**Kick-off: submersible imaging flow cytometer**

Coastal research groups want to follow algal blooms as they happen, not from bottles counted a week later. Their own instrument teams will moor this machine off piers and seabed stations. It draws in sea water, counts the plankton in it and photographs each cell. We plan 20 a year. It is a premium product: data quality and reliability come before price.

**What it must do**
- Work down to 40 m in sea water, unattended for six months.
- Analyse a known 5 mL of sea water in about 20 minutes, again and again.
- Photograph particles from 10 to 150 µm, and tell algae from dead matter.
- Carry at least 350 mL each of biocide and cleaner (the cleaner is a bleach solution) and 90 mL of test beads, and dose them itself.

**What it must fit**
- Mooring frame: 280 mm diameter and 1,250 mm height, handle included.
- At most 36 kg in air, so that two people can lift it, and at most 5 kg in sea water, for the diver.
- Station cable: 18 to 36 V DC, 35 W at most, gigabit Ethernet, through a 13-contact wet-mate connector. Its bulkhead half has a 1/2-20 thread.

**Service**
- Users open it with hand tools on a bench or a deck. Opened, it stands by itself and doesn't tip at 10°, as the safety standard for laboratory equipment asks.
- The part that the sample is viewed through must come out for cleaning and go back without a new optical alignment.

We are a small instrument maker with machining, sheet work, welding, printing and electronics assembly in house. Our regular suppliers cover castings, mouldings, gears, springs, coatings, glass, optics and catalogue fluid fittings.

## Design

**1. What the sea and the sample ask**

At 40 m the sea presses with 0.4 MPa. On a 195 mm seal that is 0.4 × π/4 × 195² = 12 kN. The sample runs at 5 mL / 20 min = 0.25 mL/min. Six months at 72 samples a day make 13,000 pump strokes. For handling I take 3 g.

**2. One tall bottle, opened at the top**

Everything hangs from one cap and lifts out as a chassis.
- A short, wide bottle loses. The 280 mm limit leaves a 254 mm tube inside a 13 mm collar, and the end load grows to 20 kN. Optics and sample pump need almost 500 mm of height in any case, so boards and filters would have to lie over them.
- Two bottles lose too: sample lines and cables would cross extra seals.

**3. Housing**

The tube is 6061-T6, 203 mm outside and 188 mm inside, hard anodised. In steel its 4.0 L of wall would weigh 20 kg more, which breaks the mass limit. Collapse of a long tube is at 2E/(1−ν²) × (7.5/195.5)³ = 8.7 MPa, so depth doesn't set the wall. The collar groove does, as it leaves 4.5 mm.

The wall at the mouth is 5 mm, too thin for M6 threads. So a split collar sits in the groove, and six M6 bolts draw the cap to it. Sleeves stop the bolts from bending the collar. The cap has a radial O-ring and a face O-ring. The floor is welded in, since nobody needs to open that end. Zinc anodes protect cap and floor, and rubber mounts part the chassis from the housing electrically.

**4. Metering the sample**

A peristaltic pump pulses, and its volume drifts as the hose wears. A glass syringe of 10.3 mm bore and 60 mm stroke gives 5.0 mL and crawls at 3 mm/min. An eight-port ceramic valve connects it in turn to sea, cell, waste and reagents. A brushless motor with encoder suits the slow crawl and the stroke count.

**5. Stream and picture**

Filmed in an open channel, most cells would be out of focus. Filtered sheath water therefore wraps the sample in a quartz channel of 860 × 180 µm. The sheath water circulates through two 0.2 µm filters. Two gear pumps lie in parallel, one as a spare.

Continuous video would mostly show empty water. Instead, a 635 nm laser lights each particle. One detector sees scatter and the other chlorophyll, and they fire a 1 µs flash. At a planned 12 mL/min the mean speed is 200 mm³/s / 0.155 mm² = 1.3 m/s, so blur is 1.3 µm, and more in mid-stream. The 10× objective gives 2.8 pixels per µm, so a 10 µm cell covers 28 pixels.

**6. Holding the light path in a 188 mm bore**

Flash, condenser, cell and camera in line would be over 400 mm long. Two mirrors fold the path into a U, with flash and camera upright.

All of it stands on a 12 mm aluminium backbone. Two dowels pass through it and locate the optics in front and the laser behind. The cell mount rests against three more dowels. For cleaning, the cell's hoses, the cross bar, the detectors' junction board and the focus drive come off first. The mount then slides off the objective and out to the front. The focus bracket goes back against its own two dowels, which restore the gear mesh.

**7. Force on each axis**

- **Syringe:** the sea gives 0.4 × 83 mm² = 33 N, and with the seal 45 N. The 0.1 N m motor on a 1 mm lead at 25% efficiency gives 157 N, rated at 150 N. Paired flanged bearings take thrust both ways. The driver cuts out at 70 N, to spare the 7 bar valve, and a relief valve opens at 1 bar over the sea.
- **Focus, ±1 mm:** an M28 × 1 thread holds its setting without a brake. Against a 5.6 N spring I estimate 0.02 N m at the pinion; the motor gives 0.04 N m.
- **Laser trim, ±0.5 mm:** spring and friction need about 3.5 N, and the motor's bearings take 20 N. The motor itself could push 126 N, so the axis homes in mid travel and never against an end.
- **Valve:** 0.3 N m is available; its friction must be measured. So must that of pumps and stirrer.

**8. Standing open, sliding in**

The foot can't exceed the bore, so it is 180 mm wide and needs weight: 2.8 kg in steel, against 1.0 kg in aluminium. The floor of the foot is 10 mm thick, as 6 mm would take 0.5 kg off the best place for it. Two reagent hoses pass just above. Its powder coating may brush the tube's anodised bore as it goes in. Once the guides are in, only acetal and the ribs of the plastic bag boxes touch the bore.

**9. Reagents, wiring and hoses**

Two 400 mL bags lie behind the backbone in boxes that hold 430 mL, so a split bag doesn't flood the electronics while the machine stands upright. Laid down, an open box would spill, so the bags must come out first. The main boards hang under a shelf about a third of the way up. The drive board makes 12 V and 5 V. Looms run down both edges of the backbone and hoses along the legs, tied inside the bore. In the board stack, a plug's series and number of ways tell what kind of lead it is. Laser and sheath pumps share one type, and only the length of their leads keeps them apart. That stays open: 12 V from a pump's socket could destroy the 5 V laser, so before release the laser needs a plug type of its own.

**10. Making 20 a year**

No piece repays a mould or a die.
- **Turned:** tube, floor, cap, foot, lens tubes. Seals and their seats need round, true faces.
- **Laser-cut, then drilled:** backbone, shelf, legs, collar, flat brackets, most guides. These are flat outlines.
- **Milled:** pump blocks, optical blocks, cell parts. Related bores are made in one set-up.
- **Printed in PETG:** the bag boxes, with solid walls.
- **Hobbed:** the focus gears.
- **Bought:** motors, valve, syringe, optics, camera, detectors, filters, pumps, computer, connector, fittings.

PPSU makes the cone and outlet round the cell, since it bears the bleach. The needle is 316 stainless steel, which standing bleach can pit: it must be rinsed after each dose, and its life tested. Brass makes the laser slide and focus sleeve.

**11. Assembly**

1. Shelf and legs to the backbone; then pumps, filters, foot and board stack.
2. Syringe pump, built on its own, into the backbone's fork.
3. Optics, built on their bracket, onto the dowels; laser trim behind.
4. Guides, hanger angles and cap.
5. Bag boxes, tubes and harness.
6. Cage and rope handle.
7. Chassis into the tube; tighten the closing bolts.

For service, the six bolts come out and three of them jack the cap off.

**12. Check against the brief**

| Target | Verdict |
|---|---|
| 40 m | To be pressure tested. The tube's end bears on a land only 1 mm wide, at 20 MPa |
| 5 mL in 20 min | Met: 5.0 mL at 3 mm/min, plus 20 s to refill |
| 10 to 150 µm | Met at the top: the intake's 160 µm cloth passes 150 µm and still stops round particles that the 180 µm channel can't take. A 130 µm cloth would hold back the top 20 µm of the range; whether the cell clogs more often behind the coarser one has to be tested. Small end to be tested |
| Algae from dead matter | To be tested |
| Reagents | Met: 400, 400 and 100 mL. Each has its own valve port; dosing to be tested |
| 280 × 1,250 mm | Met: 237 mm over rope eyes and collar screws, 1,097 mm over the handle |
| 36 kg in air | Met: the pieces add up to about 30 kg |
| 5 kg in water | Met: 30 − 28.5 L × 1.025 = about 1 kg |
| Cable and connector | Connector met: 13 contacts, 1/2-20. Supply range and Ethernet to be tested |
| Opens with hand tools | Met: six M6 hexagon bolts |
| 35 W | To be tested: computer, disk, camera, motors and pumps add up to 22 W, before flash, detectors and losses |
| 10° tilt | To be tested before release: estimated 11.0° with full bags, still a thin margin. With a 6 mm floor in the foot it would be 10.7°; the 0.5 kg more, on an open chassis of 17 kg, lowers the centre of mass by 3% |
| Cell back without alignment | To be tested |
| Six months | To be tested; 400 mL allows 2.2 mL of biocide a day |
| Cost | Not costed |

One more trade-off: the flash's plate is 38 mm wide, 2 mm short of the flash on each edge. At the full 42 mm it would pass the bore with an estimated 0.8 mm when the chassis leans, and play in its screws and an untrue bore could use that up. Cut back, it keeps about 2.5 mm, and the flash and its stay about 2 mm. Both edges are cut, so that the plate fits either way round. It must still be fitted square.

design.py (build123d, millimetres) builds the pieces and their assembly, and ends with product, the parts list, where each made piece names the folder of its shop programs. Its other words: bodies: what moves as one, the first standing still; joins: how the copies of a body hold; joints: a tree, each at 0 in the pose drawn; couples: gears, screws, belts and cables; springs: their two ends; cables: drawn only; order: each copy with the way it comes from, and how far; show: about six seconds of the product at work; slack: loose by nature, but captive; beside: lies by the product; yearly: how many are made in a year; spec: the ratings, loads, sizes and flows of such a product; drives: what moves each axis; unit: two parts of one bought reducer or screw. Part 1 of 5:

FILE: design.py
import math
from functools import cache

from build123d import *


UP, DOWN, RIGHT, LEFT, BACK, FRONT = (0, 0, 1), (0, 0, -1), (1, 0, 0), (-1, 0, 0), (0, 1, 0), (0, -1, 0)


def ring_of(radius, count, start, z):
    """Points evenly spaced about the z axis."""
    turns = [math.radians(start + 360 * k / count) for k in range(count)]
    return [(radius * math.cos(a), radius * math.sin(a), z) for a in turns]


def moved(points, by):
    return [tuple(Vector(p) + Vector(by)) for p in points]


# Threads and fasteners
PITCH = {2: 0.4, 2.5: 0.45, 3: 0.5, 4: 0.7, 5: 0.8, 6: 1}
CLEARANCE = {2: 2.4, 2.5: 2.9, 3: 3.4, 4: 4.5, 5: 5.5, 6: 6.6}
CAP_HEAD = {2: (3.8, 1.5), 2.5: (4.5, 2), 3: (5.5, 2.5), 4: (7, 3), 5: (8.5, 4), 6: (10, 5)}  # ISO 4762: head, key
COUNTERSINK = {3: 6.8, 4: 9.2}  # for ISO 10642
PAN_HEAD = {2.5: (5, 2.1), 3: (5.6, 2.4), 4: (8, 3.1)}  # ISO 7045: head, height
HEX_HEAD = (10, 4)  # ISO 4017 M6: flats, height
WASHER = {5: (5.3, 10, 1), 6: (6.4, 12, 1.6)}  # ISO 7089
PORT_D, PORT_PITCH, PORT_CORE, PORT_THREAD, PORT_DEPTH = 6.35, 0.907, 5.45, 6.5, 8  # 1/4-28 flat-bottom fluid port
SAMPLE_TUBE, SHEATH_TUBE = 1.6, 3.2  # PEEK tubing, 1/16 and 1/8 inch
SHEET = 3  # the flat brackets
EDGE, LEAD_IN = 0.5, 0.3  # chamfers on outsides and on seats
PRESS, DOWEL_PRESS, SLIP, GLUE = 0.03, 0.02, 0.02, 0.05  # on diameter, in reamed seats for bought rods, bushes and pins

# Pressure housing; origin on the tube's axis, at its lower end
HOUSING = (259, -25, 0)
TUBE_D, TUBE_BORE, TUBE_TOP = 203, 188, 860
SEAL_BORE, SEAL_LAND, SPIGOT_D, MOUTH_D, MOUTH_RAMP = 191, 16, 190.8, 193, 3  # the land cleans up in tube 1.5 out of true
CORD, GROOVE_D = 3.5, 185.5  # a 180 x 3.5 ring is stretched 3% and squeezed 20%
FLOOR_H, FLOOR_RECESS, WELD_BEVEL = 32, (178, 13), 3  # welded in from below; the shut chassis hangs 2 mm over it
ANODE_D, ANODE_H, ANODE_GRIP, ANODE_THREAD = 60, 12, 5.5, 10  # one on the cap and one under the floor, as the anodising parts them
FLOOR_ANODE = (0, 0, FLOOR_RECESS[1])
COLLAR_D, COLLAR_T, COLLAR_Z, COLLAR_SEAT, COLLAR_TURN = 229, 10, 826, 197, 239
COLLAR_GROOVE = (COLLAR_Z - 0.1, COLLAR_Z + COLLAR_T + 0.7)  # takes rolled plate up to 10.5, anodised; the collar pulls on the upper flank
LAP_X, LAP_HALF, LAP_FLAT = 108, 14, 114
CLOSING_R, CLOSING_BOLT = 108, 50  # six M6 bolts draw the cap down to the collar at 5 N m; three of them jack it off again
CLOSING_SLEEVE = (10, TUBE_TOP - COLLAR_GROOVE[1] - 0.1)  # the bolts tighten on sleeves, so the collar springs by only 0.1
CLOSING_SET = [(HOUSING[0] + 18 * (k - 2.5), HOUSING[1] + 125, 0) for k in range(6)]

# End cap and guard cage; origin under the cap's flange
CAP = (0, 0, 826)
CAP_D, CAP_FLANGE, CAP_SPIGOT, CAP_GROOVE = 229, 14, 13, (-9, -2.5)
CAP_T = CAP_FLANGE + CAP_SPIGOT
FACE_GROOVE, FACE_GROOVE_DEPTH, BACK_UP = (195, 204.4), 2.7, 2  # a 190 x 3.5 ring clings to the inner wall, and the tube's end bears on the land inside it
JACK_HOLES, CAP_ANODE = ring_of(CLOSING_R, 3, 45, CAP_FLANGE), (0, 58, CAP_FLANGE)
POSTS = ring_of(106.5, 6, 0, CAP_FLANGE)
POST_D, POST_BORE, POST_LENGTH, STUD_LENGTH = 13, 7, 144, 175
BUSH_D, BUSH_BORE, BUSH_H = 11, 6.2, 6
RING_BORE, RING_T = 196, 6
RING_Z = CAP_FLANGE + BUSH_H + POST_LENGTH
ROPE_D, ROPE_TOP, ROPE_SLOPE, ROPE_STRAIGHT = 5, 234, 50, 54
EYE_R, EYE_Z, EYE_TILT, SLEEVE_D, SLEEVE_SPAN = 12, 146, 40, 10, (5, 52)
SEA_PORTS = [(-23, -60, CAP_FLANGE), (14, -60, CAP_FLANGE)]  # exhaust, intake
BULKHEAD_D, BULKHEAD_HEAD, BULKHEAD_SOCKET, BULKHEAD_TAIL, BULKHEAD_NUT = 10, 18, 10, 33, 6
SNORKEL_D, SNORKEL_WALL, SNORKEL_LENGTH = 6, 1, 38
VENT, VENT_THREAD = (-3, -35, CAP_FLANGE), (12, 1.5)
CONNECTOR, CONNECTOR_THREAD, CONNECTOR_TAIL = (17, 0, CAP_FLANGE), (12.7, 1.27), 27  # 1/2-20 wet-mate bulkhead
BOARD_T, BOARD_HOLE = 1.6, 3.2
INLET_BOARD, INLET_SIZE, INLET_GAP = (-15, -29), (80, 40), 6
INLET_HOLES = [(x, y, 0) for x in (-36, 36) for y in (-16, 16)]
INLET_POSTS = moved(INLET_HOLES, (*INLET_BOARD, -CAP_SPIGOT))
INLET_SOCKETS = {"in": (BACK, -22), "out": (RIGHT, 0)}

# Hangers; each carries its angle on a rubber mount, so the cap finds the tube's bore without straining the chassis
HANGER_BOLTS = [(54, 2, 775), (-54, 42, 775)]
HANGER_W, HANGER_H, HANGER_WEB, HANGER_FOOT, HANGER_TOP = 24, 38, (-13, -9), (2, 7), 4
ISOLATOR_D, ISOLATOR_NECK, ISOLATOR_H, ISOLATOR_SLEEVE = 17.5, 10, 12, (6.2, 8)
ANGLE_T, ANGLE_DROP, ANGLE_BACK, ANGLE_SLOT = 4, 40, 14, 17
ANGLE_HOLES = [(0, ANGLE_BACK, -22), (0, ANGLE_BACK, -34)]

# Backbone; origin in the middle of its lower front edge
BACKBONE = (0, 16, 300)
BACKBONE_W, BACKBONE_T, BACKBONE_H = 144, 12, 470
STREAM_X = -2  # syringe, needle and flow cell
FORK_W, FORK_Z, FORK_R = 66, 195, 6
LOOM_HOLE, LOOM_HOLE_D, LOOM_BORE = (21, 134), 12, 9
GRID_D, GRID_X, GRID_Z, GRID_TOP = 4.5, 12, 12.5, 465
SHELF_R, SHELF_FLAT, SHELF_T = 88, 73, 6
CABLE_HOLES, CABLE_HOLE_D, CABLE_BORE = [(-58, 41), (58, 41)], 20, 16
SHELF_SCREWS = [(-28, BACKBONE_T / 2, 0), (32, BACKBONE_T / 2, 0)]
LEG_SCREW_Z, GUIDE_Z = (12, 36), (112, 382)
GUIDE_H, GUIDE_W, GUIDE_PAD, GUIDE_NECK, GUIDE_RAMP = 38, 12, 9, 8, 3
GUIDE_R, RAMP_ANGLE, REAR_TURNS = 92.8, 20, (65, 115)  # at the back, a guide under the shelf and a rib on each bag box lie in line
REAR_GUIDE, REAR_NOSE, REAR_SCREW_R = (74, 48), 14, 81  # inner radius, drop
BUTTON_D, BUTTON_T, BUTTON_NECK, BUTTON_POST_D, BUTTON_POST = 20, 7, (12, 4), 10, 92
BUTTON_H, BUTTON_STUD, POST_STUD = BUTTON_NECK[1] + BUTTON_T, 10.5, (14, 5.5)  # the foot's stud: length, depth in the frame

# Foot and legs
FOOT_D, FOOT_H, FOOT_BORE, FOOT_FLOOR, FOOT_STEP = 180, 22, 148, 10, (142, 12)
LEG_X, LEG_Y, LEG_W, LEG_T, LEG_TOP, LEG_ROUND = 81.5, 22, 9, 10, 345, 2
LEG_FEET = [(LEG_X, LEG_Y, FOOT_H), (-LEG_X, LEG_Y, FOOT_H)]
FOOT_SCREWS = moved(LEG_FEET, (0, 0, -FOOT_H))
LUG_REACH, LUG_H, LUG_Z, LUG_R, LEG_PAD = 60, 17, (70, 159), 3.5, 40

# Filter bay; origin on the filter plate's front, at the filters' middle
BAY = (0, 11, 108)
PLATE_W, PLATE_Z = 150, (-50, 60)
PLATE_T = 6  # it braces the legs and is tapped for the pumps
PLATE_SCREW_X = 66
PLATE_SCREWS = [(s * PLATE_SCREW_X, PLATE_T, z - BAY[2]) for s in (-1, 1) for z in LUG_Z]
PLATE_HOLES = [(-6, 0, 38), (-6, 0, -35)]  # spare
LOW_GUIDE, LOW_RAMP, LOW_GRIP = (38.5, (-17, 14)), 6, 11  # reach and span; the leg's lug keeps it upright, and it limits the lean until the upper guides enter
LOW_GUIDES = [(s * (PLATE_W - GUIDE_W) / 2, PLATE_T, -12) for s in (-1, 1)]
FILTER_D, FILTER_H, FILTER_X, FILTER_Y, FILTER_END = 62, 70, 36, -36, 45
CLAMP_W, CLAMP_T, CLAMP_PITCH, CLAMP_GAP, CLAMP_EAR, CLAMP_WALL = 80, 12, 71, 1, 11, 5
CLAMPS = [(-FILTER_X, FILTER_Y, 14), (FILTER_X, FILTER_Y, -10)]
CLAMP_SCREWS = [(s * CLAMP_PITCH / 2, CLAMP_GAP / 2, 0) for s in (-1, 1)]
SADDLE_HOLES = [(x, -FILTER_Y, 0) for x in (-22, 22)]
SADDLE_SCREWS = [p for clamp in CLAMPS for p in moved(SADDLE_HOLES, clamp)]
ELBOW_H, ELBOW_ARM = 26, 26
ELBOWS = [(-FILTER_X, 1, 90), (FILTER_X, 1, 180), (-FILTER_X, -1, 180), (FILTER_X, -1, 60)]  # filter, end, heading
GEAR_PUMPS = [(8, PLATE_T + 18, -46), (42, PLATE_T + 18, -46)]
GEAR_PUMP_HEAD, GEAR_PUMP_H, GEAR_PUMP_PORT = 30, 88, 7
GEAR_PUMP_FEET = [(-8, -18, 95), (8, -18, 95)]
BEADS, BEADS_D, BEADS_H = (-35, 32, -21.5), 42, 82
BEAD_HOLDER, STIR_ROOM = ((-59, -11), (PLATE_T, 61), (-42, -8)), 30
STIRRER, BEAD_CLAMP_Z = (*BEADS[:2], BEAD_HOLDER[2][0]), -14.5
STIR_DISC_D, STIR_DISC_Z, MAGNET_D, MAGNET_H, MAGNET_R = 26, 7, 6, 3, 8.5
BEAD_SCREWS = [(BEADS[0] + x, PLATE_T, -27) for x in (-14, 14)]

# Board stack under the shelf, on the PC/104 outline
STACK, STACK_SIZE = (-3, 0), (90, 96)
STACK_HOLES = [(-40, -42.9, 0), (40, -42.9, 0), (-36.2, 42.9, 0), (37.5, 42.9, 0)]  # PC/104
STACK_BOLTS = moved(STACK_HOLES, (*STACK, SHELF_T))  # in the shelf; with these four out, the stack slides out to the front
STACK_GAPS, DISK_PLATE_T = (10, 20, 25, 30), SHEET
SHELF_Z = BACKBONE[2] - SHELF_T
CAPTURE_Z, DRIVE_Z, COMPUTER_Z = (SHELF_Z - sum(STACK_GAPS[:k]) - k * BOARD_T for k in (1, 2, 3))
DISK_Z = COMPUTER_Z - STACK_GAPS[3]
DISK_SIZE, DISK_FRONT, DISK_PLATE_FRONT = (70, 100, 7), -61, -52
DISK_HOLES = [(x, DISK_FRONT + y, 0) for x in (-30.86, 30.86) for y in (14, 90.6)]  # 2.5 inch drive, SFF-8201
LINK_Y = -26  # the serial link's two sockets lie one above the other
# Each socket: the way its mouth faces, and its place along that edge
CAPTURE_SOCKETS = {"power": (FRONT, -20), "detectors": (FRONT, 14), "flash": (LEFT, -22), "climate": (LEFT, 0), "laser": (LEFT, 22), "camera": (RIGHT, 20), "link": (RIGHT, LINK_Y)}
DRIVE_SOCKETS = {"supply": (FRONT, -24), "computer": (FRONT, 4), "capture": (FRONT, 22), "link": (RIGHT, LINK_Y), "focus": (RIGHT, -6), "laser trim": (RIGHT, 23),
                 "syringe": (LEFT, 24), "valve": (LEFT, 2), "home": (LEFT, -20), "stirrer": (BACK, -20), "pump 1": (BACK, 4), "pump 2": (BACK, 20), "switches": (RIGHT, 8.5)}

# Gearmotors: 16 mm, planetary, with encoder
MOTOR_D, MOTOR_LENGTH, MOTOR_GEARS, MOTOR_ENCODER = 16, 44, 18, 7
MOTOR_BOSS, MOTOR_SHAFT, MOTOR_SHAFT_L, MOTOR_FLAT, MOTOR_HOLES = 5, 3, 12, 0.3, 5.5
COUPLING_D, COUPLING_L, COUPLING_SCREWS = 10, 13, (3, 10)
COUPLING_GAP, MOTOR_WALL = 5.5, 3  # from the motor's face

# Syringe pump; origin on the frame's face, at the valve's axis
PUMP = (STREAM_X, BACKBONE[1], 535)
FRAME_W, FRAME_DEPTH, FRAME_Z, FRAME_FACE, FRAME_WALL = 55, 30, (-38, 185), 5, 4
STROKE, LEAD, LEAD_D, JOURNAL_D = 60, 1, 6, 4  # 5 mL in a 10.3 mm bore
SCREW_Y, ROD_X, ROD_D, ROD_LENGTH, ROD_BUSH = 17.5, 14, 5, 105, (9, 8)
BLOCK_T, LOWER_Z, UPPER_Z = 12, 78, 173
BLOCK_W = FRAME_W - 2 * FRAME_WALL - 0.1
BLOCK_SCREWS = [(x, FRAME_FACE, z + BLOCK_T / 2) for z in (LOWER_Z, UPPER_Z) for x in (-20, 20)]
BEARING_D, BEARING_T, BEARING_RING, BEARING_FLANGE, BEARING_SEAT = 13, 5, 7.1, (15, 1), 12.99  # F624 ball bearing in an N6 seat
BEARING_Z = (LOWER_Z + BLOCK_T - BEARING_T, UPPER_Z, UPPER_Z + BLOCK_T - BEARING_T)
CARRIAGE = (-21, 21), (6, 29), (91, 112)
ARM_W, ARM_T, ARM_SLOT = 8, 8, (77, 8.6)
NUT_D, NUT_FLANGE = 10, (13, 2)
SYRINGE_Y, BARREL_D, BARREL_BORE, BARREL_LENGTH = -13, 14, 10.3, 76
HEAD_H, HEAD_BOSS, HEAD_WINDOW, SYRINGE_MOTOR_Z = 30, (30, 13), (34, 7), 220
HEAD_SCREWS, BOSS_SCREW = [(x, 24, FRAME_Z[1]) for x in (-20, 20)], [(-10, 0, 222)]
THRUST_COLLAR_H = 7
HOME_SCREWS, HOME_FLAG = [(x, FRAME_DEPTH, 81) for x in (-3.5, 3.5)], (0, CARRIAGE[1][1], 95)
VALVE_FLATS, VALVE_T, VALVE_PILOT = 34, 22, 10
VALVE_PORTS = {"intake": 135, "cone": 180, "biocide": 225, "needle": 270, "cleaner": 315, "beads": 0, "waste": 45}
VALVE_SCREWS, VALVE_MOTOR_Y = [(-13, 0, 0), (13, 0, 0)], 24
BRIDGE_HALF, INDEX_Y, INDEX_PIN = 10, VALVE_MOTOR_Y - COUPLING_GAP - COUPLING_L / 2, (2, 6)
INDEX_SCREWS = [(x, INDEX_Y, BRIDGE_HALF) for x in (-13.5, 13.5)]
PUMP_PLATE = (-34, 34), (-79, -18)
PUMP_PLATE_SCREWS = [(-20, 0, -32), (20, 0, -32)]
PUMP_PLATE_BOLTS, PUMP_PLATE_SLOT = [(-17, 0, -72), (17, 0, -72)], 12
CLIP, CLIP_BOLT, CLIP_SCREW, CLIP_SLOT = ((-47, -20), (188, 223)), [(-41, 0, 217)], [(-24, 0, 206)], (200, 16)
PUMP_BUTTON, FRAME_HOLES = (23, 0, 143), [(s * 20, 0, 130) for s in (-1, 1)]

# Optics; origin at the middle of the flow cell
OPTICS = (STREAM_X, -22, 375)
WALL_Y = BACKBONE[1] - OPTICS[1]
LEDGE = (-74, 78), (-22, WALL_Y), (-42, -35)
UPRIGHT = (-72, 76), (WALL_Y - 6, WALL_Y), (-74, LEDGE[2][0])
LEDGE_Z, LEDGE_NOTCH = LEDGE[2][1], (-5, 48, 6)
BRACKET_BOLTS, BRACKET_SLOT = [(x, WALL_Y, -61) for x in (-41, 12, 57)], (-60, 22)
LEDGE_BUTTON = (1, UPRIGHT[1][0], -60)
FLASH_X, COLUMN_X, BLOCK_HALF, DICHROIC_Z = -54, 60, 18, 209
MIRROR_BLOCK = (-73, -35), (-BLOCK_HALF, BLOCK_HALF), (LEDGE_Z, 19)
COLUMN = (42, 80), (-BLOCK_HALF, BLOCK_HALF), (LEDGE_Z, 233)
JAW_X, JAW_TOP, WINDOW_X, WINDOW_HALF, WINDOW_R, COLUMN_CHAMFER = 20, 22, 46, 17, 4.5, 4
BEAM_D, CROSS_BEAM_D, RED_BEAM_D, BEAM_PAST = 22, 20, 16, 8
SLOT_L, SLOT_W, SLOT_DEPTH, PLUG_T, PLUG_D = 34, 6.2, 30, 2, 10
MIRROR_L, MIRROR_SLOT = 20, 27  # under the plugs
MIRRORS = [(FLASH_X, 0, -45, -1), (COLUMN_X, 0, 45, -1), (COLUMN_X, DICHROIC_Z, -45, 1)]  # x, z, slant, side of the glass
CELL_MOUNT = (-22, 14), (-15, 24), (LEDGE_Z, 30)
LEDGE_SCREWS = {"mirror": [(-66, 0), (-42, 0)], "column": [(48, 0), (72, 0)], "cell": [(-16, 12), (8, 12)]}
DOWEL_D, DOWEL_LENGTH, DOWEL_DEPTH = 3, 12, 6.5
LEDGE_DOWELS = {"mirror": [(-66, 12), (-42, 12)], "column": [(48, 12), (72, 12)],  # the cell mount is pushed against its three, so that it can slide out
                "cell": [(x, CELL_MOUNT[1][1] + DOWEL_D / 2) for x in (-16, 8)] + [(CELL_MOUNT[0][1] + DOWEL_D / 2, 20)]}
BENCH_DOWELS, BENCH_REACH = [(x, WALL_Y, -38.5) for x in (-16, 24)], 4  # through the backbone, into optics bracket and laser base alike
BAR, BAR_SLOTS = ((-70, 74), (LEDGE_Z, -21)), [(-47, 38), (49, 38)]
BAR_Z = sum(BAR[1]) / 2
BAR_SCREWS = [(x, -BLOCK_HALF, BAR_Z) for x in (-64, -49, 51, 66)]
CELL_SIDE, CELL_H, CELL_BORE, CHANNEL, FUNNEL_H = 8, 20, 11.4, (0.18, 0.86), 6
CELL_RING, CELL_GLAND, CELL_GLAND_DEPTH = (4, 1.5), (4.1, 7.9), 1  # the quartz floats between two O-rings, each squeezed 23%
CELL_END = CELL_H / 2 + 0.15  # four lengths of +-0.05 leave the rings 17 to 30%, and the quartz clear of both seats
OUTLET_FLANGE, OUTLET_BORE, OUTLET_GRIP = ((-13, 13), (-7, 7), (-34.5, -27)), 2, 4
OUTLET_Z, CELL_SLOT = OUTLET_FLANGE[2], (CELL_SIDE + 0.06, 2)
OUTLET_SCREWS = [(x, 0, OUTLET_Z[1]) for x in (-9, 9)]
CONE_SIDE, CONE_TOP, CONE_PORT_Z = 28, 45, 35.5
CONE_CHAMBER = 3
CONE_SCREWS = [(x, y, CELL_MOUNT[2][1]) for x in (-10, 10) for y in (-10, 10)]
UNION_D, UNION_L, UNION_NUT, UNION_Z = 10, 36, 9, 80
NEEDLE_Z, NEEDLE_WALL, NEEDLE_NUT_H = (13, UNION_Z + UNION_NUT + PORT_DEPTH), 0.4, 27  # up to the floor of its tee's port
STOP, STOP_T = ((-24, 14), (-21, 29)), 2
STOP_SCREWS = [(9, CELL_MOUNT[1][0], z) for z in (-17, 18)]
TUBE_PLATE, TUBE_PLATE_T, LENS_THREAD = (36, 36), 4, (24, 0.75)
TUBE_PLATE_HOLES = [(x, y, 0) for x in (-15, 15) for y in (-14, 14)]
TUBE_PLATES = [(FLASH_X, 0, MIRROR_BLOCK[2][1]), (COLUMN_X, 0, COLUMN[2][1])]
CONDENSER_D, CONDENSER_H, CONDENSER_SEAM, LENS_D, LENS_Z, LENS_BORE = 32, 44, 28, 22, 22, 18
CAMERA_TUBE_D, CAMERA_TUBE_H, C_MOUNT = 28, 19, (25.4, 0.794)  # C-mount, 1 inch by 32
CAMERA_THREAD_Z, LOCK_RING = (-3.5, 6), (30, 4)  # half a turn either way squares the camera, and the ring locks it
FILTER_RING, FILTER_SPIGOT = (23, 2.5), 3
FLASH_SIZE, FLASH_Z = (42, 44, 102), MIRROR_BLOCK[2][1] + TUBE_PLATE_T + CONDENSER_H
FLASH_HOLES, FLASH_SLOT = [(x, -FLASH_SIZE[1] / 2, z) for z in (4, 62, 98) for x in (-15, 15)], 15
FLASH_PLATE_H, STAY_Z, STAY_SLOT = 193, (158, 233), 28
FLASH_PLATE_CUT = 2  # on both edges, so that the plate clears the tube's bore either way round
STAY_SCREWS = [(x, -FLASH_SIZE[1] / 2, 173) for x in (-12, 12)]
STAY_Y = SHEET - FLASH_SIZE[1] / 2
STAY_BOLTS, STAY_POST_D, STAY_THREAD = [(FLASH_X, STAY_Y, 291), (40, STAY_Y, 317)], 10, 10
CAMERA_SIZE, CAMERA_Z = (46, 33, 51), COLUMN[2][1] + TUBE_PLATE_T + CAMERA_TUBE_H
CAMERA_HOLES = [(x, STAY_Y, 11) for x in (-13, 13)]
CAMERA_PLATE = [(-25, 0), (18, 0), (17, 26), (-8, 67), (-26, 67)]
DETECTOR = (0, COLUMN[0][0]), (-8, 12), (DICHROIC_Z - 14, DICHROIC_Z + 14)
DETECTOR_LIP, DETECTOR_LIP_X, DETECTOR_LIP_Y, DETECTOR_R = 4, -15, -14, 3.5
DETECTOR_SCREWS = [(COLUMN[0][0], -14, DICHROIC_Z + s * 4) for s in (-1, 1)]
CUBE, CUBE_X, CUBE_POCKET = 10, (12.5, 25.5), (19, 28)
LID, LID_T = (18.5, 35, 19.4), 1.5
LID_SCREWS = [(x, DETECTOR[1][0], DICHROIC_Z + s * 7.2) for x, s in ((7, -1), (30, -1), (4, 1))]
DETECTOR_PIN = [(-8, -6, DETECTOR[2][1])]  # ties the ends of the two lips
PMT_SIDE, PMT_T, PMT_X, PMT_HOLES, PMT_SUNK, PMT_A_DROP = 50.8, 24, (14.4, 10.4), (21, 21), 2, 14
PMT_GLAND = (-8, -6, 2)  # where the lead leaves: x, y, height
PMT_A_SCREWS = [(PMT_X[0] + s * PMT_HOLES[0], PMT_T / 2, DETECTOR[2][0] - PMT_A_DROP) for s in (-1, 1)]
PMT_B_SCREWS = [(PMT_X[1] + s * PMT_HOLES[0], PMT_T / 2, DETECTOR[2][1] + PMT_HOLES[1]) for s in (-1, 1)]
PMT_PLATE = (-14, 39), (166, 252)
PMT_PLATE_SCREWS = [(6, PMT_T / 2, DICHROIC_Z - 9), (32, PMT_T / 2, DICHROIC_Z + 9)]

# Focus drive: a pinion turns the objective's sleeve in a fine thread of the column, and the objective's barrel runs in the cell mount
MODULE, PINION_TEETH, SLEEVE_TEETH, BACKLASH = 0.5, 46, 60, 0.06
FOCUS_THREAD, FOCUS_TRAVEL, RMS = (28, 1), 1, (20.32, 0.706)  # RMS objective thread, 0.8 inch by 36
OBJECTIVE_D, OBJECTIVE_X = 22, (7.5, 45.5)  # DIN 58887: 45 mm parfocal, 1.2 more through the quartz, 0.7 less for the camera 288 mm away (18x, 2.8 pixels a um)
SLEEVE_X, SLEEVE_TEETH_X, SLEEVE_GROOVE = (26, OBJECTIVE_X[1] + 5), (26, 34), (25, 43, 46.5)
PILOT_D, THRUST_WASHER = OBJECTIVE_D + 0.04, (OBJECTIVE_D + 0.2, 28, 1)
GEAR_CENTRES, GEAR_RISE = MODULE * (PINION_TEETH + SLEEVE_TEETH) / 2, 7
FOCUS_MOTOR = (15, -GEAR_CENTRES * math.cos(math.radians(GEAR_RISE)), GEAR_CENTRES * math.sin(math.radians(GEAR_RISE)))
FOCUS_SOCKET, PINION_HUB, PINION_FACE = 6.5, (14, 6.5), 6
FOCUS_SPRING = {"wire": 1.3, "outer": 25.6, "active_coils": 2.5, "free_length": 19, "fitted_length": SLEEVE_X[0] - THRUST_WASHER[2] - CELL_MOUNT[0][1]}
FOCUS_BODY = (FOCUS_MOTOR[0], COLUMN[0][0]), (-36, 6), (27, 51)
FOCUS_LEG = (FOCUS_MOTOR[0], 19), (-36, -16), (-8, 27)
FOCUS_POST = (33, COLUMN[0][0]), FOCUS_BODY[1], (51, 107)
FOCUS_SCREWS = [(COLUMN[0][0], -13, z) for z in (61, 88)]
FOCUS_DOWELS = [(COLUMN[0][0], FOCUS_BODY[1][1] + DOWEL_D / 2, z) for z in (33, 101)]  # the bracket is pushed back against them, which sets the mesh
SWITCH_SIZE, SWITCH_NOSE, SWITCH_HOLES = (22, 6, 3), 3.5, [(12, 0, 0), (17, 0, 0)]  # home switches
JUNCTION, JUNCTION_SIZE, JUNCTION_GAP = (FOCUS_POST[0][0], -18, 88), (36, 38), 6
JUNCTION_HOLES = [(-14, -15, 0), (14, 15, 0)]
JUNCTION_SOCKETS = {"A": (BACK, -4), "B": (LEFT, 0), "out": (FRONT, 4)}

# Laser trim behind the backbone, in the optics' frame
TRIM_BASE = (-35, 33), (WALL_Y + BACKBONE_T, WALL_Y + BACKBONE_T + BENCH_REACH), (-43, 20)
TRIM_CHEEKS, TRIM_TOP, TRIM_Y, TRIM_TRAVEL = (14, 3), 72, 63, 0.5
TRIM_SLIDE = (-14, 16.5), (54.5, TRIM_TOP - SWITCH_NOSE - 0.5), (-32, 19)
TRIM_ROD_Z, TRIM_ROD_D, TRIM_ROD_L, TRIM_SCREW_Z, TRIM_THREAD = (-14, 14), 5, 60, -26, (4, 0.5)
TRIM_HUB, TRIM_SOCKET, TRIM_STUD = 10, 7, 19
TRIM_SCREWS = [(x, TRIM_BASE[1][0], z) for x, z in ((-18, -26), (-18, 4), (22, 4))]
TRIM_SPRING = {"wire": 0.6, "outer": 7, "active_coils": 5, "free_length": 10, "fitted_length": TRIM_SLIDE[0][0] - TRIM_BASE[0][0] - TRIM_CHEEKS[0]}
LASER_D, LASER_BORE, LASER_Y, LASER_HOLE = 16, 16.05, (26, 72), 22
LASER_LIFT, HEIGHT_SCREW_Y, HEIGHT_THREAD = 1, 58, 19  # two opposed set screws place the beam along the flow

# Reagent bags behind the backbone, each in a box of 430 mL; origin of a box in the middle of its lower front edge
TRAY_GAP, BOX_W, BOX_H, BOX_R, BOX_WALL, BOX_RIB = 25, 120, 139, 91, 2, 6
TRAYS = [(0, BACKBONE[1] + BACKBONE_T + TRAY_GAP, z) for z in (385, 547)]
TRAY_W, TRAY_T, TRAY_HOLES = 138, 3, [(x, 0, z) for x in (-64, 64) for z in (17, 101)]
BAG_H, BAG_PORT, STRAP_X, STRAP_DROP = BOX_H - BOX_WALL, (28, 16), (-24, -4), 30
DESICCANT, DESICCANT_SIZE = (-66, BACKBONE[1] + BACKBONE_T, 714), (30, 10, 36)
CLIMATE_SENSOR = (-54, BACKBONE[1] + BACKBONE_T, 445)

# Fittings that hang in the tubing: the middle of each, and the way its first end points
TEE_L, TEE_BRANCH, QUICK_L, QUICK_D = 44, 20, 38, 15
TEE_WEB, TEE_HOLE = (10, 9), (7, 6.5)
UNIONS = {"exhaust": ((-4, -46, 762), (-0.6, 0, 0.8)), "intake": ((14, -60, 755), UP), "sheath": ((-4, 30, 187), LEFT)}
TEES = {"exhaust": ((32, -46, 724), (-0.6, 0, 0.8), (-0.8, 0, -0.6)), "cell": ((-16, -40, BACKBONE[2] + UNION_D / 2), LEFT, UP),
        "suction": ((8, 64, 100), UP, RIGHT), "delivery": ((20, 72, 135), UP, RIGHT), "relief": ((52, 6, 596), UP, LEFT)}
RELIEF, RELIEF_D = (52, 6, 540), 13
QUICKS = {"biocide": ((4, -46, 29), (-0.8, 0, 0.6)), "cleaner": ((9, -28, 29), (-0.8, 0, 0.6))}
SERVICE_PLUGS = [((-76, -18, 214), (0.15, 0, 1)), ((-66, -32, 216), (-0.3, 0, 1))]  # keyboard and mouse, for the bench
HARNESS_PLUGS = {"detectors": ((-22, -50, 421), (0.5, 0, 0.87)), "camera": ((80, -16, 284), UP), "pumps": ((60, -20, 198), UP)}
PLUG_SIZE = (14, 8, 20)

# Cable ties hold the looms inside the tube's bore: through the backbone's outer holes, and round the legs
TIE_W, LEG_TIES, LOOM_TIES = 2.5, (260, 222), {1: (602.5, 527.5), -1: (590, 515)}
LOOM_TIE = (66.5, BACKBONE_W / 2), (BACKBONE[1], BACKBONE[1] + BACKBONE_T), (77, 12), 12
LEG_TIE = (LEG_X - LEG_W / 2, LEG_X + LEG_W / 2), (LEG_Y - LEG_T / 2, LEG_Y + LEG_T / 2), (LEG_X, 16.7), 7


# Features that many pieces share


def facing(points, way):
    """A place at each point, its z axis along way."""
    across = RIGHT if abs(way[0]) < 0.5 else BACK if abs(way[1]) < 1e-9 else UP
    across = Vector(across) - Vector(way).normalized() * Vector(way).normalized().dot(Vector(across))
    return [Plane(origin=p, x_dir=across, z_dir=way).location for p in points]


def front(y):
    """The sketch plane (x, z) at y; it extrudes toward -y."""
    return Plane.XZ.offset(-y)


def block(x, y, z, mode=Mode.ADD):
    with Locations((x[0], y[0], z[0])):
        Box(x[1] - x[0], y[1] - y[0], z[1] - z[0], align=Align.MIN, mode=mode)


def disc(d, z0, z1, mode=Mode.ADD):
    with Locations((0, 0, (z0 + z1) / 2)):
        Cylinder(d / 2, z1 - z0, mode=mode)


def hexagon(flats, z0, z1, mode=Mode.ADD):
    with BuildSketch(Plane.XY.offset(z0)) as outline:
        RegularPolygon(flats / 2, 6, major_radius=False)
    extrude(outline.sketch, z1 - z0, mode=mode)


def turned(*profile, mode=Mode.ADD):
    """Revolves a profile of (diameter, z) about the z axis."""
    revolve(Face(Wire.make_polygon([(d / 2, 0, z) for d, z in profile])), Axis.Z, mode=mode)


def bores(points, way, d, depth, point=False):
    """Holes into the face that looks along way, with a flat floor or the drill's point."""
    with Locations(*facing(points, way)):
        Cylinder(d / 2, depth, align=(Align.CENTER, Align.CENTER, Align.MAX), mode=Mode.SUBTRACT)
        if point:
            with Locations((0, 0, -depth)):
                Cone(0, d / 2, 0.3 * d, align=(Align.CENTER, Align.CENTER, Align.MAX), mode=Mode.SUBTRACT)


def tapped(points, way, m, depth):
    """Blind tapped holes, drilled two pitches past the thread."""
    bores(points, way, m, depth)
    bores(points, way, m - PITCH[m], depth + 2 * PITCH[m], point=True)


def under_reamer(d):
    return round(d - (0.2 if d < 7 else 0.3), 1)


def lead_in(points, way, d):
    with Locations(*facing(points, way)):
        Cone(d / 2, d / 2 + LEAD_IN, LEAD_IN, align=(Align.CENTER, Align.CENTER, Align.MAX), mode=Mode.SUBTRACT)


def fits(points, way, d, depth, blind=False):
    """Reamed or bored seats with a lead-in; under a blind reamed one the drill goes deeper."""
    bores(points, way, d, depth)
    lead_in(points, way, d)
    if blind:
        bores(points, way, under_reamer(d), depth + 1, point=True)


def clearance(points, way, m, grip, sunk=0):
    """Clearance holes from the mating face out to the screws' heads, with counterbores beyond."""
    bores(moved(points, Vector(way) * grip), way, CLEARANCE[m], grip)
    if sunk:
        bores(moved(points, Vector(way) * (grip + sunk)), way, CAP_HEAD[m][0] + 0.3, sunk)


def ports(points, way):
    bores(points, way, PORT_D, PORT_THREAD)
    bores(points, way, PORT_CORE, PORT_DEPTH)


def motor_holes(at, along):
    """The two screw holes in the face of a gearmotor that stands at that point."""
    return [tuple(Vector(at) + Vector(along) * s * MOTOR_HOLES) for s in (-1, 1)]


def motor_seat(at, way, along, grip, sunk=0):
    """Pilot and screw holes for a gearmotor whose shaft points along way."""
    bores(moved([at], Vector(way) * (grip + sunk)), way, MOTOR_BOSS + 0.1, grip + sunk)
    clearance(motor_holes(at, along), way, 2, grip, sunk)


def ramp(depth):
    """The length of a lead-in of that depth."""
    return round(depth / math.tan(math.radians(RAMP_ANGLE)), 1)


def flat(points):
    """Points of a front face, as a sketch there takes them."""
    return [(p[0], p[2]) for p in points]


def on_backbone(points, datum):
    return moved(points, Vector(datum) - Vector(BACKBONE))


def on_ledge(table, *names):
    return [(x, y, LEDGE_Z) for name in names or table for x, y in table[name]]


def involute(teeth, phase=0):
    """The outline of a spur gear of 20 degrees pressure angle, with a tooth at phase."""
    pitch = MODULE * teeth / 2
    base, rise = pitch * math.cos(math.radians(20)), lambda a: math.tan(a) - a
    half = lambda r: (math.pi * MODULE / 2 - BACKLASH) / (2 * pitch) + rise(math.radians(20)) - rise(math.acos(base / r))
    radii = (pitch - 1.25 * MODULE, pitch - 0.4 * MODULE, pitch + 0.3 * MODULE, pitch + MODULE)
    flanks = [(r, -half(r)) for r in radii] + [(r, half(r)) for r in reversed(radii)]
    turns = [math.radians(phase) + 2 * math.pi * k / teeth for k in range(teeth)]
    return [(r * math.cos(t + a), r * math.sin(t + a)) for t in turns for r, a in flanks]


# Pressure housing


def make_pressure_tube():
    (low, high), step = COLLAR_GROOVE, ramp((SEAL_BORE - TUBE_BORE) / 2)
    with BuildPart() as tube:
        turned((SEAL_BORE + 2 * WELD_BEVEL, 0), (TUBE_D - 2 * EDGE, 0), (TUBE_D, EDGE), (TUBE_D, low), (COLLAR_SEAT, low), (COLLAR_SEAT, high), (TUBE_D, high), (TUBE_D, TUBE_TOP - EDGE),
               (TUBE_D - 2 * EDGE, TUBE_TOP), (MOUTH_D, TUBE_TOP), (SEAL_BORE, TUBE_TOP - MOUTH_RAMP), (SEAL_BORE, TUBE_TOP - SEAL_LAND), (TUBE_BORE, TUBE_TOP - SEAL_LAND - step),
               (TUBE_BORE, FLOOR_H), (SEAL_BORE, FLOOR_H), (SEAL_BORE, WELD_BEVEL))
    return tube.part


def make_tube_floor():
    """The sea presses it on the tube's shoulder, and the weld round its thin rim seals it"""
    recess_d, recess_h = FLOOR_RECESS
    with BuildPart() as floor:
        turned((0, recess_h), (recess_d, recess_h), (recess_d, 0), (SPIGOT_D - 2 * WELD_BEVEL, 0), (SPIGOT_D, WELD_BEVEL), (SPIGOT_D, FLOOR_H - EDGE), (SPIGOT_D - 2 * EDGE, FLOOR_H), (0, FLOOR_H))
        tapped([FLOOR_ANODE], DOWN, 6, ANODE_THREAD)
    return floor.part


def make_closing_sleeve():
    """Stands between cap and collar round a closing bolt"""
    with BuildPart() as sleeve:
        disc(CLOSING_SLEEVE[0], 0, CLOSING_SLEEVE[1])
        Hole(CLEARANCE[6] / 2)
    return sleeve.part


def make_collar_half():
    """Two halves lap over each other in the tube's groove."""
    inner, outer = COLLAR_SEAT / 2 + 0.2, COLLAR_D / 2
    with BuildPart() as half:
        with BuildSketch():
            Circle(outer)
            Circle(inner, mode=Mode.SUBTRACT)
            Polygon((LAP_FLAT, -outer), (LAP_FLAT, LAP_HALF), (LAP_X, LAP_HALF), (LAP_X, -LAP_HALF - 0.4), (0, -LAP_HALF - 0.4), (0, 0), (-inner, 0), (-inner, LAP_HALF),
                    (-LAP_X, LAP_HALF), (-LAP_X, -LAP_HALF - 0.4), (-LAP_FLAT, -LAP_HALF - 0.4), (-LAP_FLAT, -outer), align=None, mode=Mode.INTERSECT)
        extrude(amount=COLLAR_T)
        bores(ring_of(CLOSING_R, 6, 30, COLLAR_T)[3:], UP, 6, COLLAR_T)
        clearance([(LAP_X, 0, COLLAR_T / 2)], RIGHT, 6, LAP_FLAT - LAP_X)
        bores([(-LAP_X, 0, COLLAR_T / 2)], LEFT, 6, LAP_X - inner + 0.5)
    return half.part


def make_end_cap():
    with BuildPart() as cap:
        turned((0, -CAP_SPIGOT), (SPIGOT_D - 2, -CAP_SPIGOT), (SPIGOT_D, 1 - CAP_SPIGOT), (SPIGOT_D, CAP_GROOVE[0]), (GROOVE_D, CAP_GROOVE[0]), (GROOVE_D, CAP_GROOVE[1]),
               (SPIGOT_D, CAP_GROOVE[1]), (SPIGOT_D, 0), (CAP_D - 2 * EDGE, 0), (CAP_D, EDGE), (CAP_D, CAP_FLANGE - EDGE), (CAP_D - 2 * EDGE, CAP_FLANGE), (0, CAP_FLANGE))
        with BuildSketch():
            Circle(FACE_GROOVE[1] / 2)
            Circle(FACE_GROOVE[0] / 2, mode=Mode.SUBTRACT)
        extrude(amount=FACE_GROOVE_DEPTH, mode=Mode.SUBTRACT)
        bores(POSTS + JACK_HOLES, UP, 6, CAP_FLANGE)
        tapped([CAP_ANODE], UP, 6, ANODE_THREAD)
        bores(ring_of(CLOSING_R, 6, 30, CAP_FLANGE), UP, CLEARANCE[6], CAP_FLANGE)
        bores(SEA_PORTS, UP, BULKHEAD_D + 0.2, CAP_T)
        bores([VENT], UP, VENT_THREAD[0], CAP_T)
        bores([CONNECTOR], UP, CONNECTOR_THREAD[0], CAP_T)
        tapped([(x, y, -CAP_SPIGOT) for x, y, _ in HANGER_BOLTS], DOWN, 6, 14)
        tapped(INLET_POSTS, DOWN, 3, 7)
    return cap.part


def make_cage_ring():
    with BuildPart() as ring:
        with BuildSketch():
            Circle(CAP_D / 2)
            Circle(RING_BORE / 2, mode=Mode.SUBTRACT)
            with Locations(*[p[:2] for p in POSTS]):
                Circle(CLEARANCE[6] / 2, mode=Mode.SUBTRACT)
        extrude(amount=RING_T)
    return ring.part


def make_cage_post():
    with BuildPart() as post:
        disc(POST_D, 0, POST_LENGTH)
        disc(POST_BORE, 0, POST_LENGTH, Mode.SUBTRACT)
    return post.part


def make_post_bush():
    with BuildPart() as bush:
        disc(BUSH_D, 0, BUSH_H)
        chamfer(bush.edges().group_by(Axis.Z)[-1], EDGE)
        Hole(BUSH_BORE / 2)
    return bush.part


def make_snorkel():
    """Copper keeps growth off the intake and the exhaust."""
    with BuildPart() as snorkel:
        disc(SNORKEL_D, 0, SNORKEL_LENGTH)
        Hole(SNORKEL_D / 2 - SNORKEL_WALL)
    return snorkel.part


# Frame


def make_hanger():
    half = HANGER_W / 2
    with BuildPart() as hanger:
        block((HANGER_WEB[0], half), (-half, half), (HANGER_FOOT[0], HANGER_H))
        block((HANGER_WEB[1], half), (-half, half), (HANGER_FOOT[1], HANGER_H - HANGER_TOP), Mode.SUBTRACT)
        Hole(CLEARANCE[6] / 2)
        disc(ISOLATOR_NECK, *HANGER_FOOT, Mode.SUBTRACT)
    return hanger.part


def make_hanger_angle():
    half = HANGER_W / 2
    with BuildPart() as angle:
        with BuildSketch(front(ANGLE_BACK)):
            with Locations((0, -ANGLE_DROP / 2)):
                Rectangle(HANGER_W, ANGLE_DROP)
            fillet(vertices().group_by(Axis.Y)[0], 3)
            with Locations(*flat(ANGLE_HOLES)):
                SlotOverall(ANGLE_SLOT, CLEARANCE[5], mode=Mode.SUBTRACT)
        extrude(amount=ANGLE_T)
        block((-half, half), (-half, ANGLE_BACK), (-ANGLE_T, 0))
        clearance([(0, 0, 0)], DOWN, 6, ANGLE_T)
    return angle.part


ANGLE_BOLTS = [moved(ANGLE_HOLES, HANGER_BOLTS[0]), moved([(x, -y, z) for x, y, z in ANGLE_HOLES], HANGER_BOLTS[1])]
TRAY_POSTS = [(x, BACKBONE[1] + BACKBONE_T, z) for tray in TRAYS for x, _, z in moved(TRAY_HOLES, tray)]


def edge_holes(side, heights):
    return [(side * BACKBONE_W / 2, BACKBONE_T / 2, z) for z in heights]


def make_backbone():
    holes = {5: on_backbone(BRACKET_BOLTS, OPTICS) + on_backbone(PUMP_PLATE_BOLTS + CLIP_BOLT, PUMP) + on_backbone(ANGLE_BOLTS[0] + ANGLE_BOLTS[1], (0, 0, 0)),
               4: on_backbone(TRAY_POSTS, (0, 0, 0)), 3: on_backbone(TRIM_SCREWS, OPTICS) + on_backbone([CLIMATE_SENSOR], (0, 0, 0)), CLEARANCE[5]: on_backbone(STAY_BOLTS, OPTICS),
               DOWEL_D - DOWEL_PRESS: on_backbone(BENCH_DOWELS, OPTICS)}
    laser = (STREAM_X, OPTICS[2] - BACKBONE[2])
    taken = [LOOM_HOLE] + [p for points in holes.values() for p in flat(points)] + flat(SHELF_SCREWS + edge_holes(1, LEG_SCREW_Z + GUIDE_Z) + edge_holes(-1, LEG_SCREW_Z + GUIDE_Z))
    grid = [((i - 5.5) * GRID_X, GRID_TOP - j * GRID_Z) for j in range(35) for i in range(12) if (i + j) % 2 == 0 or j < 3]
    grid = [p for p in grid if min(math.dist(p, q) for q in taken) > 11 and math.dist(p, laser) > LASER_HOLE and (abs(p[0] - STREAM_X) > FORK_W / 2 + 5 or p[1] < FORK_Z - 5)]
    with BuildPart() as backbone:
        with BuildSketch(front(BACKBONE_T)):
            Rectangle(BACKBONE_W, BACKBONE_H, align=(Align.CENTER, Align.MIN))
            with Locations((STREAM_X, FORK_Z)):
                RectangleRounded(FORK_W, BACKBONE_H, FORK_R, align=(Align.CENTER, Align.MIN), mode=Mode.SUBTRACT)
            with Locations(laser):
                Circle(LASER_HOLE / 2, mode=Mode.SUBTRACT)
            with Locations(LOOM_HOLE):
                Circle(LOOM_HOLE_D / 2, mode=Mode.SUBTRACT)
            with Locations(*grid):
                Circle(GRID_D / 2, mode=Mode.SUBTRACT)
            for d, points in holes.items():
                with Locations(*flat(points)):
                    Circle(d / 2, mode=Mode.SUBTRACT)
        extrude(amount=BACKBONE_T)
        lead_in(holes[DOWEL_D - DOWEL_PRESS], FRONT, DOWEL_D - DOWEL_PRESS)
        tapped(SHELF_SCREWS, DOWN, 4, 9.5)
        tapped(edge_holes(1, LEG_SCREW_Z + GUIDE_Z), RIGHT, 4, 7.5)
        tapped(edge_holes(-1, LEG_SCREW_Z + GUIDE_Z), LEFT, 4, 7.5)
    return backbone.part


def make_side_guide():
    """Keeps the chassis off the tube's bore; its ramp points down."""
    reach, half, end = GUIDE_NECK + GUIDE_PAD, GUIDE_W / 2, GUIDE_H / 2
    with BuildPart() as guide:
        with BuildSketch(front(half)):
            Polygon((GUIDE_NECK, -end), (reach - GUIDE_RAMP, -end), (reach, ramp(GUIDE_RAMP) - end), (reach, end - 2), (reach - 2, end), (GUIDE_NECK, end), align=None)
        extrude(amount=GUIDE_W)
        block((0, GUIDE_NECK), (-half, half), (-half, half))
        clearance([(0, 0, 0)], RIGHT, 4, 10, reach - 10)
    return guide.part


def make_rear_guide():
    """Leads the shelf into the tube; its nose lies against the shelf's rim"""
    (inner, drop), rim = REAR_GUIDE, SHELF_R + 0.1
    with BuildPart() as guide:
        with BuildSketch(front(GUIDE_W / 2)):
            Polygon((inner, 0), (inner, -drop), (inner + 4, -drop), (GUIDE_R, ramp(GUIDE_R - inner - 4) - drop), (GUIDE_R, REAR_NOSE - ramp(2)), (GUIDE_R - 2, REAR_NOSE),
                    (rim, REAR_NOSE), (rim, 0), align=None)
        extrude(amount=GUIDE_W)
        tapped([(REAR_SCREW_R, 0, 0)], UP, 4, 12)
    return guide.part


def make_low_guide():
    """Its outer edge rides on the tube's bore"""
    reach, (low, high) = LOW_GUIDE
    with BuildPart() as guide:
        with BuildSketch(Plane.YZ):
            Polygon((0, low), (reach - LOW_RAMP, low), (reach, low + ramp(LOW_RAMP)), (reach, high - ramp(2)), (reach - 2, high), (0, high), align=None)
        extrude(amount=GUIDE_W / 2, both=True)
        clearance([(0, 0, 0)], BACK, 4, LOW_GRIP, reach - LOW_GRIP)
    return guide.part

def make_guide_button():
    with BuildPart() as button:
        disc(BUTTON_NECK[0], 0, BUTTON_NECK[1])
        disc(BUTTON_D, BUTTON_NECK[1], BUTTON_H)
        chamfer(button.edges().group_by(Axis.Z)[-1], 1.5)
        Hole(2)
    return button.part


def make_button_post():
    relief, end = BUTTON_POST + 1.5, BUTTON_POST + BUTTON_STUD
    with BuildPart() as post:
        turned((0, 0), (BUTTON_POST_D, 0), (BUTTON_POST_D, BUTTON_POST), (3, BUTTON_POST), (3, relief), (4, relief), (4, end - EDGE), (3, end), (0, end))
        tapped([(0, 0, 0)], DOWN, 4, 10)
    return post.part


REAR_SCREWS = [ring_of(REAR_SCREW_R, 1, turn, SHELF_T)[0] for turn in REAR_TURNS]


def make_shelf():
    with BuildPart() as shelf:
        with BuildSketch():
            Circle(SHELF_R)
            Rectangle(2 * SHELF_FLAT, 2 * SHELF_R + 2, mode=Mode.INTERSECT)
            fillet(vertices(), 8)
            with Locations(*CABLE_HOLES):
                Circle(CABLE_HOLE_D / 2, mode=Mode.SUBTRACT)
        extrude(amount=SHELF_T)
        bores(STACK_BOLTS, UP, CLEARANCE[3], SHELF_T)
        bores(REAR_SCREWS, UP, CLEARANCE[4], SHELF_T)
        with Locations(*facing(moved(SHELF_SCREWS, (0, BACKBONE[1], 0)), DOWN)):
            CounterSinkHole(CLEARANCE[4] / 2, COUNTERSINK[4] / 2, SHELF_T, 90)
    return shelf.part


def make_leg():
    """The right leg; the left one is the same, turned."""
    half, length = LEG_W / 2, LEG_TOP - FOOT_H
    pad = LEG_X - BACKBONE_W / 2
    with BuildPart() as leg:
        with BuildSketch(front(LEG_T / 2)) as outline:
            Rectangle(LEG_W, length, align=(Align.CENTER, Align.MIN))
            with Locations(*[(0, z - FOOT_H) for z in LUG_Z]):
                Rectangle(LEG_X - LUG_REACH, LUG_H, align=(Align.MAX, Align.CENTER))
            with Locations((0, length)):
                Rectangle(pad, LEG_PAD, align=Align.MAX)
            fillet([v for v in outline.vertices() if abs(v.X + half) < 0.01 and v.Y > 1], LUG_R)
        extrude(amount=LEG_T)
        fillet(leg.edges().filter_by(Axis.Z).group_by(Axis.X)[-1], LEG_ROUND)
        bores([(PLATE_SCREW_X - LEG_X, -LEG_T / 2, z - FOOT_H) for z in LUG_Z], FRONT, 3, LEG_T)
        clearance([(-pad, 0, z + BACKBONE[2] - FOOT_H) for z in LEG_SCREW_Z], RIGHT, 4, 10, pad + half - 10)
        tapped([(0, 0, 0)], DOWN, 4, 10)
    return leg.part


def make_foot():
    """Steel, as the open chassis stands on it and must not tip at 10 degrees."""
    step_d, step_z = FOOT_STEP
    with BuildPart() as foot:
        turned((0, 0), (FOOT_D - 2 * EDGE, 0), (FOOT_D, EDGE), (FOOT_D, FOOT_H - EDGE), (FOOT_D - 2 * EDGE, FOOT_H), (FOOT_BORE + 2 * EDGE, FOOT_H), (FOOT_BORE, FOOT_H - EDGE),
               (FOOT_BORE, step_z), (step_d, step_z), (step_d, FOOT_FLOOR), (0, FOOT_FLOOR))
        with Locations(*facing(FOOT_SCREWS, DOWN)):
            CounterSinkHole(CLEARANCE[4] / 2, COUNTERSINK[4] / 2, FOOT_H, 90)
    return foot.part


# Filter bay


GEAR_PUMP_SCREWS = [p for pump in GEAR_PUMPS for p in moved(GEAR_PUMP_FEET, pump)]


def make_filter_plate():
    with BuildPart() as plate:
        with BuildSketch(front(PLATE_T)):
            with Locations((0, sum(PLATE_Z) / 2)):
                RectangleRounded(PLATE_W, PLATE_Z[1] - PLATE_Z[0], 2)
            for d, points in ((CLEARANCE[3], PLATE_SCREWS + BEAD_SCREWS + PLATE_HOLES), (3, GEAR_PUMP_SCREWS), (4, LOW_GUIDES)):
                with Locations(*flat(points)):
                    Circle(d / 2, mode=Mode.SUBTRACT)
        extrude(amount=PLATE_T)
        with Locations(*facing(moved(SADDLE_SCREWS, (0, PLATE_T, 0)), BACK)):
            CounterSinkHole(CLEARANCE[3] / 2, COUNTERSINK[3] / 2, PLATE_T, 90)
    return plate.part


def make_filter_saddle():
    with BuildPart() as saddle:
        block((-CLAMP_W / 2, CLAMP_W / 2), (CLAMP_GAP / 2, -FILTER_Y), (-CLAMP_T / 2, CLAMP_T / 2))
        Hole(FILTER_D / 2)
        tapped(CLAMP_SCREWS, FRONT, 4, 15)
        tapped(SADDLE_HOLES, BACK, 3, 8)
    return saddle.part


def make_filter_strap():
    half, nose = CLAMP_W / 2, FILTER_D / 2 + CLAMP_WALL
    side = [(half, -CLAMP_GAP / 2), (half, -CLAMP_EAR), (31.5, -CLAMP_EAR), (30, -23), (16, -nose)]
    with BuildPart() as strap:
        with BuildSketch():
            Polygon(*side, *[(-x, y) for x, y in reversed(side)], align=None)
            Circle(FILTER_D / 2, mode=Mode.SUBTRACT)
        extrude(amount=CLAMP_T / 2, both=True)
        clearance(CLAMP_SCREWS, FRONT, 4, CLAMP_EAR + CLAMP_GAP / 2)
    return strap.part


def make_bead_holder():
    """Carries the bead reservoir over its stirrer"""
    (x, y, seat), (_, (_, back), (low, top)) = BEADS, BEAD_HOLDER
    with BuildPart() as holder:
        block(*BEAD_HOLDER)
        chamfer(holder.edges().filter_by(Axis.Z).group_by(Axis.Y)[-1].sort_by(Axis.X)[0], 12)
        bores([(x, y, top)], UP, BEADS_D + 0.2, top - seat)
        bores([(x, y, top)], UP, STIR_ROOM, top - low - MOTOR_WALL)
        motor_seat(STIRRER, UP, RIGHT, MOTOR_WALL)
        bores([(x, back, BEAD_CLAMP_Z)], BACK, 4, back - y)
        bores([(x, back, low + COUPLING_GAP + COUPLING_SCREWS[0])], BACK, 4.5, back - y)  # key hole
        tapped(BEAD_SCREWS, FRONT, 3, 6)
    return holder.part


def make_stir_rotor():
    """Spins two magnets, one north up and one south up, 2 mm under the reservoir's stir bar"""
    top = STIR_DISC_Z + 2 * MAGNET_H + 1
    with BuildPart() as rotor:
        disc(COUPLING_D, 0, STIR_DISC_Z + 1)
        disc(STIR_DISC_D, STIR_DISC_Z + 1, top)
        fits([(0, 0, 0)], DOWN, MOTOR_SHAFT, top)
        bores(ring_of(MAGNET_R, 2, 0, top), UP, MAGNET_D + 0.1, MAGNET_H)
        bores([(0, COUPLING_D / 2, COUPLING_SCREWS[0])], BACK, 3, COUPLING_D / 2)
    return rotor.part


def make_disk_plate():
    with BuildPart() as plate:
        with BuildSketch():
            plate_outline((-STACK_SIZE[0] / 2, STACK_SIZE[0] / 2), (DISK_PLATE_FRONT, STACK_SIZE[1] / 2), 3)
            with Locations(*STACK_HOLES, *DISK_HOLES):
                Circle(CLEARANCE[3] / 2, mode=Mode.SUBTRACT)
        extrude(amount=-DISK_PLATE_T)
    return plate.part


def bare_board(size, holes):
    with BuildPart() as board:
        with BuildSketch():
            Rectangle(*size)
            with Locations(*holes):
                Circle(BOARD_HOLE / 2, mode=Mode.SUBTRACT)
        extrude(amount=BOARD_T)
    return board.part


def make_inlet_board():
    return bare_board(INLET_SIZE, INLET_HOLES)


def make_capture_board():
    return bare_board(STACK_SIZE, STACK_HOLES)


def make_drive_board():
    return bare_board(STACK_SIZE, STACK_HOLES)


def make_junction_board():
    return bare_board(JUNCTION_SIZE, JUNCTION_HOLES)


def box_section(inset):
    """A bag box's outline, drawn in by inset."""
    with BuildSketch() as section:
        with Locations((0, -TRAYS[0][1])):
            Circle(BOX_R - inset)
        with Locations((0, inset)):
            Rectangle(BOX_W - 2 * inset, BOX_R, align=(Align.CENTER, Align.MIN), mode=Mode.INTERSECT)
        if inset > 0:
            fillet(vertices(), 3)
    return section.sketch
